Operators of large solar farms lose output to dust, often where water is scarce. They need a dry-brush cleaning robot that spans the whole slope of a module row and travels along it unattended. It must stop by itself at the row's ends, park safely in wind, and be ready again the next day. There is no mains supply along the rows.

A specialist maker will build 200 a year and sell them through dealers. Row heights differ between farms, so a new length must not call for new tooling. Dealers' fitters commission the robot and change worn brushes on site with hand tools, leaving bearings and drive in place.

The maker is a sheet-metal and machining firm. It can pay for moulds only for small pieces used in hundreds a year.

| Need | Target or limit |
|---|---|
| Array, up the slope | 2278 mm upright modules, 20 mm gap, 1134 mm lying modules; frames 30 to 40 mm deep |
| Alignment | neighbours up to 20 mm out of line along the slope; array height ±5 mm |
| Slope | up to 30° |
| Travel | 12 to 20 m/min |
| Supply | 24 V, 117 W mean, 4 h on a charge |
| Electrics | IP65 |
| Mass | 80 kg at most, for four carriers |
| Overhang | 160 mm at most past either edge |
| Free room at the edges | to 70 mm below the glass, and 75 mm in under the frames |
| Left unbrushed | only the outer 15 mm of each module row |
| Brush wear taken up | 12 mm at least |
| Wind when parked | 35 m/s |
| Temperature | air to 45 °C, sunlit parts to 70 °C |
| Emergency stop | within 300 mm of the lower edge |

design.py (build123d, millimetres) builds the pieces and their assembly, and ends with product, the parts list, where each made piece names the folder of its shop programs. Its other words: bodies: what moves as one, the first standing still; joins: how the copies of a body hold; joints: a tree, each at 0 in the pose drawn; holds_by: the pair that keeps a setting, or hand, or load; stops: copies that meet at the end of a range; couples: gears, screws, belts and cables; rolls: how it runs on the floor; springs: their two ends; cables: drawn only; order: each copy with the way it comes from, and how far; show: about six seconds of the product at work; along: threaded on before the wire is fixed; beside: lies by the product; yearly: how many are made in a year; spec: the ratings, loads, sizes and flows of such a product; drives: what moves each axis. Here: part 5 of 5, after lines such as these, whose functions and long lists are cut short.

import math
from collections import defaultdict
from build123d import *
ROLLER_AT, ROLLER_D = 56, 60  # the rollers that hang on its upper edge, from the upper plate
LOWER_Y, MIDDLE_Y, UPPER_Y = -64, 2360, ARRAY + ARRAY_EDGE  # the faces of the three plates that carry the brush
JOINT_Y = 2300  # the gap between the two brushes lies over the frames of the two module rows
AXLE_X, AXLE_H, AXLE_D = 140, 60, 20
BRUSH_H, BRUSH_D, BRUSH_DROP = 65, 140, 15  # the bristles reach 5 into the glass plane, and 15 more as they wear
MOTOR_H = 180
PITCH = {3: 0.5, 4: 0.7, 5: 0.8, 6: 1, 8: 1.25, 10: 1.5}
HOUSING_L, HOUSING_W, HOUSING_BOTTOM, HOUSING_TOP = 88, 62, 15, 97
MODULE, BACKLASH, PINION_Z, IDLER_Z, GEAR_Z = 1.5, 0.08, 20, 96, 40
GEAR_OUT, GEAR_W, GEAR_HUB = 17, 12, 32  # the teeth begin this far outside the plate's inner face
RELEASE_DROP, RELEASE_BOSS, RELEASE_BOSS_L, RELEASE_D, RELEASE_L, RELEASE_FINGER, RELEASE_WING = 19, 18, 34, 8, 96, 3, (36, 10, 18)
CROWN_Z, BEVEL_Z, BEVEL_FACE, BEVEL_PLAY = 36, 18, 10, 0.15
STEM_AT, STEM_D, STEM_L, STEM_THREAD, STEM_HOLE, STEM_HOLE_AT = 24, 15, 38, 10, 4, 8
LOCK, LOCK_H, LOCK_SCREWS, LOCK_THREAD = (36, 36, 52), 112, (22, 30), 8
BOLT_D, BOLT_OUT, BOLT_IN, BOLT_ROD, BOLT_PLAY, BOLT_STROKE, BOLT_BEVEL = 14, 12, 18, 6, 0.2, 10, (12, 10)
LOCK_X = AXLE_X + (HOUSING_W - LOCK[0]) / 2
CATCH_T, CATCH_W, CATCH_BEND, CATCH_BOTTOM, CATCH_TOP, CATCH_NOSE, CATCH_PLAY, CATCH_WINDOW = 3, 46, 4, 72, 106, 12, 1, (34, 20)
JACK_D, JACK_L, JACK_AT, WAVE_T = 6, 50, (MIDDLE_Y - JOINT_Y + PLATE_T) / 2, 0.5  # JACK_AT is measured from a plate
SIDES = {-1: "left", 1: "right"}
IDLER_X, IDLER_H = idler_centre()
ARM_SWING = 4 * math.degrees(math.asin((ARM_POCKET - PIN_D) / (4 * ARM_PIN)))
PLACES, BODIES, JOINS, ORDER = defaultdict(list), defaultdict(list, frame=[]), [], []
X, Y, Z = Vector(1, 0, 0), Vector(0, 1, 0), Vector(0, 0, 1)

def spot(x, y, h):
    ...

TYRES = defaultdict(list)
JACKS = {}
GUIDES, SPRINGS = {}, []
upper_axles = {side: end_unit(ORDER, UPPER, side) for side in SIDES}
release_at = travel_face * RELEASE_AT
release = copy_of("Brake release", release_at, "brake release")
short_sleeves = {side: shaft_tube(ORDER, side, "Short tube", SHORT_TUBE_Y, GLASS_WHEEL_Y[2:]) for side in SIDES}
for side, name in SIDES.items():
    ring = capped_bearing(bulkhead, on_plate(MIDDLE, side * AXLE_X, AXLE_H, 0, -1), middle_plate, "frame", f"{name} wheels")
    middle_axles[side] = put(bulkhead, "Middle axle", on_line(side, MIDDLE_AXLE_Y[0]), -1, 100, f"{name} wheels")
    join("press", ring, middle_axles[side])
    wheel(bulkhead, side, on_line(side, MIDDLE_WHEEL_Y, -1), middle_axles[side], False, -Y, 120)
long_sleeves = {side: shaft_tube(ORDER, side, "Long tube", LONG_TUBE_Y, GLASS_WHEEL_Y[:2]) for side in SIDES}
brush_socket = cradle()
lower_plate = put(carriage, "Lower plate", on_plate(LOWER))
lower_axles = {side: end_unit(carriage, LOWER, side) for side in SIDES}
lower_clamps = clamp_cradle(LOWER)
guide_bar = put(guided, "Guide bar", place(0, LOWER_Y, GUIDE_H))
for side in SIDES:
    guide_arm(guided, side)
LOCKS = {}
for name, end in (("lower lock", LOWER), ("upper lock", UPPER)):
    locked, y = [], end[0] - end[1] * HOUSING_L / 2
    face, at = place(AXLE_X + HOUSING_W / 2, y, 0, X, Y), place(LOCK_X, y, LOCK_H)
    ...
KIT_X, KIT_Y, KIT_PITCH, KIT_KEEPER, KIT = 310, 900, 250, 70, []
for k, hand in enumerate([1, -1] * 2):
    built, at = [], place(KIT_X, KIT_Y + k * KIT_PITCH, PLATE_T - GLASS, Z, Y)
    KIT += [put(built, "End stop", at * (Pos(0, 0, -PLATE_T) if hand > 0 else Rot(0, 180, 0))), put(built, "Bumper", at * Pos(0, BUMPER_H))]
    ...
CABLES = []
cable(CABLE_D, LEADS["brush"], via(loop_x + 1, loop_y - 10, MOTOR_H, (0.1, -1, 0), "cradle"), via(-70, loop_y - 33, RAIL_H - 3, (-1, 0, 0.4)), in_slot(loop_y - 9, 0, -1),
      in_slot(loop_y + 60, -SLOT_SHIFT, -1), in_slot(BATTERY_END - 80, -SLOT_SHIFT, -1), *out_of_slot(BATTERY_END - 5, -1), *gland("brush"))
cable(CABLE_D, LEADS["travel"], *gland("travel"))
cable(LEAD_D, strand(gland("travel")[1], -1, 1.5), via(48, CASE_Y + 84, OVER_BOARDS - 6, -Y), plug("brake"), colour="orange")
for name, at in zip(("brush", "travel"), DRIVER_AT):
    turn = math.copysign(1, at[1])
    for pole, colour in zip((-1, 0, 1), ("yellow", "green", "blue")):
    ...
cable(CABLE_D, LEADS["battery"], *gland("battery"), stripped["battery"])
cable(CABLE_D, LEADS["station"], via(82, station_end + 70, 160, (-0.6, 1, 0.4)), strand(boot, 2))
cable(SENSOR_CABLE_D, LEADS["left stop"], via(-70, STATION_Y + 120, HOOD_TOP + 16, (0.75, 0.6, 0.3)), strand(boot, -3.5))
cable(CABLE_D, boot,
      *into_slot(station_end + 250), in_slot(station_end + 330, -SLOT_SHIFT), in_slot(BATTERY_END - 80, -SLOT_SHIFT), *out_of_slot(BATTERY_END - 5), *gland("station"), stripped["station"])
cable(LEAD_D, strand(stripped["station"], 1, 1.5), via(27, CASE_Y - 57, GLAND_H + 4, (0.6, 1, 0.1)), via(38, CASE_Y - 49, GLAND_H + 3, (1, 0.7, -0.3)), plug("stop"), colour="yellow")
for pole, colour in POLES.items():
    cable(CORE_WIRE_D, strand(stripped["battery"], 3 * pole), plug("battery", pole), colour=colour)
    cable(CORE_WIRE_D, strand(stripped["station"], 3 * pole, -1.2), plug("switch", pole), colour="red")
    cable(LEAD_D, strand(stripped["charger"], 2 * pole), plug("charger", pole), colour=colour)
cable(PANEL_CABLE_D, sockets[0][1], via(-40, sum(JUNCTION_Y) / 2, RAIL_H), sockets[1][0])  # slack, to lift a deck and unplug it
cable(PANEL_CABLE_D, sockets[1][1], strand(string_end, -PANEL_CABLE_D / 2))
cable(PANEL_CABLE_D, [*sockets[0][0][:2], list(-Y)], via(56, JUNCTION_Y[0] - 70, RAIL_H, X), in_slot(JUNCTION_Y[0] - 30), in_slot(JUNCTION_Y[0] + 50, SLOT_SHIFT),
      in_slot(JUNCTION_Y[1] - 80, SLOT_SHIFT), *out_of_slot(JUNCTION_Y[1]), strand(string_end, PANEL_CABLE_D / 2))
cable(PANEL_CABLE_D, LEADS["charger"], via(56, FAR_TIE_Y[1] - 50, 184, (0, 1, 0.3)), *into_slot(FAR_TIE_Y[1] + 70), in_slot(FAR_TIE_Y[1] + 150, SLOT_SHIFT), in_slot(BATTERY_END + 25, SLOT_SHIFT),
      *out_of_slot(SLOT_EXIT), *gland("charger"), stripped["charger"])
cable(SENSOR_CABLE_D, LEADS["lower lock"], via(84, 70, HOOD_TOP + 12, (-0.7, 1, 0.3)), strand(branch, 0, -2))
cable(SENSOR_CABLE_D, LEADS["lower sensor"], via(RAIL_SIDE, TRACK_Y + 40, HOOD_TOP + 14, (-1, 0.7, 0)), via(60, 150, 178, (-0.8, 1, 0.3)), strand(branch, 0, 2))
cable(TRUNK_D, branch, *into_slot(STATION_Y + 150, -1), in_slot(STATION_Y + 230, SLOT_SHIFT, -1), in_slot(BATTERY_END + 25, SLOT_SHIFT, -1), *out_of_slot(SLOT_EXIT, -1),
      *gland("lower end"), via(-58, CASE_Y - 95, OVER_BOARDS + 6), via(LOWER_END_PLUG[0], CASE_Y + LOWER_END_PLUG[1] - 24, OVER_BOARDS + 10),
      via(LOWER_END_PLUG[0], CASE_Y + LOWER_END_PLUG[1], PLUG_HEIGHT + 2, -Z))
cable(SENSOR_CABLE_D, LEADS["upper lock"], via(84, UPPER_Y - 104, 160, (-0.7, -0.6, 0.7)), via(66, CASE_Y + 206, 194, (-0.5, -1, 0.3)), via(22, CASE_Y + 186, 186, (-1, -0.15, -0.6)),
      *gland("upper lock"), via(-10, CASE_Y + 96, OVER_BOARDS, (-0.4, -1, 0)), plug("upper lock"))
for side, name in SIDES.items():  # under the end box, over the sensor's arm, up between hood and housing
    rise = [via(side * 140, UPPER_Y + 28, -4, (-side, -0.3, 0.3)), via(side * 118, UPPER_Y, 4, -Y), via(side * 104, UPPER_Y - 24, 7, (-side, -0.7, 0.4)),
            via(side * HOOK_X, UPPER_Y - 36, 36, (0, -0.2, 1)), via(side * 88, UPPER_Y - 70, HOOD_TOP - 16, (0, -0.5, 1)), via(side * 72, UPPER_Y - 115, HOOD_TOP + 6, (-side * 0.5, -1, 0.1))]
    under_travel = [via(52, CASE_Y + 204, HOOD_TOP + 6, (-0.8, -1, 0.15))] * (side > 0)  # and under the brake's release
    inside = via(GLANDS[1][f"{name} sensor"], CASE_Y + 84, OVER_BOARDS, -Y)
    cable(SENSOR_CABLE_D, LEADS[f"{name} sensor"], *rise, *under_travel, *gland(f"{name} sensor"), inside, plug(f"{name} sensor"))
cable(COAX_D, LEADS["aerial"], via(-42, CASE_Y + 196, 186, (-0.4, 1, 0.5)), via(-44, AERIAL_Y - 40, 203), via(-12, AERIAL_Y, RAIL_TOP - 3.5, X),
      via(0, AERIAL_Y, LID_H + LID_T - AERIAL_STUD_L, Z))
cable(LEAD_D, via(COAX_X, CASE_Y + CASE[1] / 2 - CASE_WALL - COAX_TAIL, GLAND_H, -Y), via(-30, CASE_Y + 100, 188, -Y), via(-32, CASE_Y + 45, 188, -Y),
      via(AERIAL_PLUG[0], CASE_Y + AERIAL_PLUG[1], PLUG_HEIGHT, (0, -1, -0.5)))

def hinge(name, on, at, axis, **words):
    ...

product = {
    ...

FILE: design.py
    "joints": [
        *[hinge(f"{name} wheels", "frame", (side * AXLE_X, MIDDLE_Y, AXLE_H), Y) for side, name in SIDES.items()],
        {"name": "brush height", "type": "slide", "on": "frame", "moves": "cradle", "at": spot(0, MIDDLE_Y, BRUSH_H), "axis": [0, 0, 1], "range": [-BRUSH_DROP, 0],
         "holds_by": ["Lower slider-1", lower_plate]},  # three screws at each end clamp the cradle, once the jacks have set it
        *[hinge(name, "cradle", at, Z) for name, (at, _, _) in JACKS.items()],
        hinge("brush", "cradle", (0, JOINT_Y, BRUSH_H), Y),
        hinge("brush motor", "cradle", (0, LOWER_Y, MOTOR_H), Y),
        hinge("pinion", "frame", (0, UPPER_Y, MOTOR_H), Y),
        *[hinge(f"{name} idler", "frame", (side * IDLER_X, UPPER_Y + GEAR_OUT, IDLER_H), Y) for side, name in SIDES.items()],
        *[hinge(f"{name} hanging roller", "frame", (side * AXLE_X, UPPER_Y - ROLLER_AT, 0), Z) for side, name in SIDES.items()],
        hinge("stem roller", "frame", (-AXLE_X, LOWER_Y + STEM_AT, HOUSING_BOTTOM - STEM_L), Z),
        *[hinge(f"{name} guide arm", "frame", GUIDES[name][0], Z * -side, range=[0, ARM_SWING]) for side, name in SIDES.items()],
        *[hinge(f"{name} guide roller", f"{name} guide arm", at, Z) for name, (_, at, _) in GUIDES.items()],
        hinge("brake release", "frame", (RELEASE_BOSS_L, release_at.position.Y, MOTOR_H - RELEASE_DROP), X, range=[0, 90], holds_by=[release, "Travel brake-1"]),
        *[{"name": name, "type": "slide", "on": "frame", "moves": name, "at": spot(LOCK_X, y, LOCK_H), "axis": [0, 0, 1], "range": [0, BOLT_STROKE]} for name, (y, _) in LOCKS.items()],
    ],
    "stops": [
        *[{"joint": "brush height", "at": at, "between": [lower_clamps[0], lower_plate]} for at in (-BRUSH_DROP, 0)],
        *[{"joint": f"{name} guide arm", "at": at, "between": [stop, guide_bar]} for name, (_, _, stop) in GUIDES.items() for at in (0, ARM_SWING)],
        *[{"joint": "brake release", "at": at, "between": [release, "Travel brake-1"]} for at in (0, 90)],
        *[{"joint": name, "at": at, "between": parts} for name, (_, parts) in LOCKS.items() for at in (0, BOLT_STROKE)],
    ],
    "springs": SPRINGS,
    "beside": KIT,
    "couples": [
        {"follows": "left idler", "drive": "left wheels", "ratio": -GEAR_Z / IDLER_Z, "between": ["Idler-1", "Axle gear-1"]},
        {"follows": "pinion", "drive": "left idler", "ratio": -IDLER_Z / PINION_Z, "between": ["Pinion-1", "Idler-1"]},
        {"follows": "right idler", "drive": "pinion", "ratio": -PINION_Z / IDLER_Z, "between": ["Idler-2", "Pinion-1"]},
        {"follows": "right wheels", "drive": "right idler", "ratio": -IDLER_Z / GEAR_Z, "between": ["Axle gear-2", "Idler-2"]},
        *[{"follows": f"{name} hanging roller", "drive": f"{name} wheels", "ratio": -CROWN_Z / BEVEL_Z, "between": [f"Bevel pinion-{k}", f"Crown gear-{k}"]}
          for k, name in enumerate(SIDES.values(), 1)],
        {"follows": "brush motor", "drive": "brush", "between": ["Plain pulley-1", "Pulley-1"], "belt": "Belt-1"},
        *[{"follows": name, "drive": "brush height", "ratio": 360 / PITCH[JACK_D], "between": [screw, block]} for name, (_, screw, block) in JACKS.items()],  # all four are turned alike
    ],
    "drives": [
        {"joint": "left wheels", "by": ["Travel gearbox-1", "Travel motor shaft-1"], "rated": 14, "peak": 20, "speed": 360, "brake": True},  # the brake holds 25 N m at the wheels
        {"joint": "brush", "by": ["Brush gearbox-1", "Brush motor shaft-1"], "rated": 4.8, "peak": 7, "speed": 1200, "brake": False},
        *[{"joint": name, "by": parts, "rated": 3, "peak": 5, "speed": 100, "brake": False} for name, (_, parts) in LOCKS.items()],
    ],
    "rolls": {"along": [1, 0, 0], "wheels": [[f"{name} wheels", TYRES[side][0]] for side, name in SIDES.items()], "driven_by": "left wheels"},
    # Rails of supply; the cables are thin-walled vehicle cable with PUR jackets, and each has a keyed plug at its unit
    #   battery, 25.6 V, 30 A fuse in the pack and 20 A on the controller: 2 x 2.5 mm2; the charger feeds it with up to 5 A behind a 7.5 A fuse,
    #     ahead of the main switch, so the robot charges while it is off and the panels can power nothing else
    #   panels, 37 V, 3.2 A: two in series, 52 V open in the cold; plus from the upper one and minus from the lower one, 0.75 mm2 each, to the charger,
    #     and 2 x 0.75 mm2 from there through the right rail
    #   switched, 25.6 V, 18 A peak: only through the main switch, 2 x 2.5 mm2 in the station's cable
    #   motors, 25.6 V, 18 A peak: precharged through 68 ohms, then through the 30 A relay
    #   sensors, 25.6 V, 0.5 A fuse; logic, 3.3 V, 1 A converter on the controller; Hall, 5 V, 0.1 A regulator on each driver
    # Loads and inputs
    #   travel motor, 6 A rated and 9 A peak, with its Hall encoder: upper driver, 3 x 1 + 5 x 0.14 mm2
    #   travel brake, 0.3 A, which closes without current: from the motors' rail, through a 0.75 A fuse and its own output on the controller, 2 x 0.25 mm2 in the motor's cable;
    #     a 48 V suppressor ends its current at once
    #   two parking locks, 0.33 A each, which latch without current: from the motors' rail, through a 1.1 A fuse and an output each, with an input for each bolt's switch;
    #     4 x 0.25 mm2 to the upper one, and 6 x 0.25 mm2 through the left rail to the lower one and the lower sensor. To unlock, the robot first leans on the bumpers.
    #   brush motor, 6 A rated and 9 A peak, with its Hall encoder: lower driver, the same cable through the left rail
    #     on both drivers yellow, green and blue are phases A, B and C; the command leads join pins 1, 2, 3, 4 of the controller to 4, 3, 2, 1 of a driver
    #   emergency stop, 4 x 0.34 mm2 in the station's cable: one contact breaks the relay's coil; the other, of opposite polarity, drops a latch
    #     that blocks both drivers' commands and the relay until a new start. Each contact lies in series with its twin in the left stop button, 4 x 0.25 mm2,
    #     so either button stops the robot, and so does a loose plug
    #   three row-end sensors, which lose the modules 120 ahead of the leading wheels: NPN inputs, 3 x 0.25 mm2 each. The robot runs on 35 to rule out a gap between modules;
    #     from full speed, 80 ms of delay take 30 more and sliding 24, and it creeps over the last module at 60 mm/s. The end stops catch it if that fails.
    #     The two on the right pass the middle of every joint of the upper row together, in both directions: 30 between them is 0.5 degrees of skew, and stops the robot.
    #   aerial: coaxial lead to a socket in the control box, and from there to the radio module
    # Each gland's insert closes on its cable and is left undrawn
    "cables": CABLES,
    "order": ORDER,
    "show": [  # the brush turns against the wheels, and sweeps the dust ahead
        {"move": {"brush": 720, **dict.fromkeys(LOCKS, BOLT_STROKE)}, "seconds": 1},
        {"move": {"left wheels": -720, "brush": 3600}, "seconds": 2.5, "steady": True},
        {"move": {"left wheels": 0, "brush": 720}, "seconds": 2.5, "steady": True},
        {"move": dict.fromkeys(LOCKS, 0), "seconds": 0.3},
    ],
    # 117 W is the mean draw; IP65 holds for the electrics, while the end boxes only keep out dust and splashes
    "spec": {"grams": 68000, "volts": 24, "watts": 117, "ip": 65, "run_hours": 4,
             "loads": [{"joint": "left wheels", "newton_metres": 20}, {"joint": "brush", "newton_metres": 7},
                       *[{"on": f"Roller tyre-{k}", "newtons": 170, "way": [0, 1, 0]} for k in (1, 2)],  # the robot hangs on these on a slope of 30 degrees
                       *[{"on": bolt, "newtons": 340, "way": [1, 0, 0], "at": spot(LOCK_X - BOLT_D / 2, y, CATCH_TOP)} for y, (_, bolt) in LOCKS.values()]]},  # parked in 35 m/s of wind
}
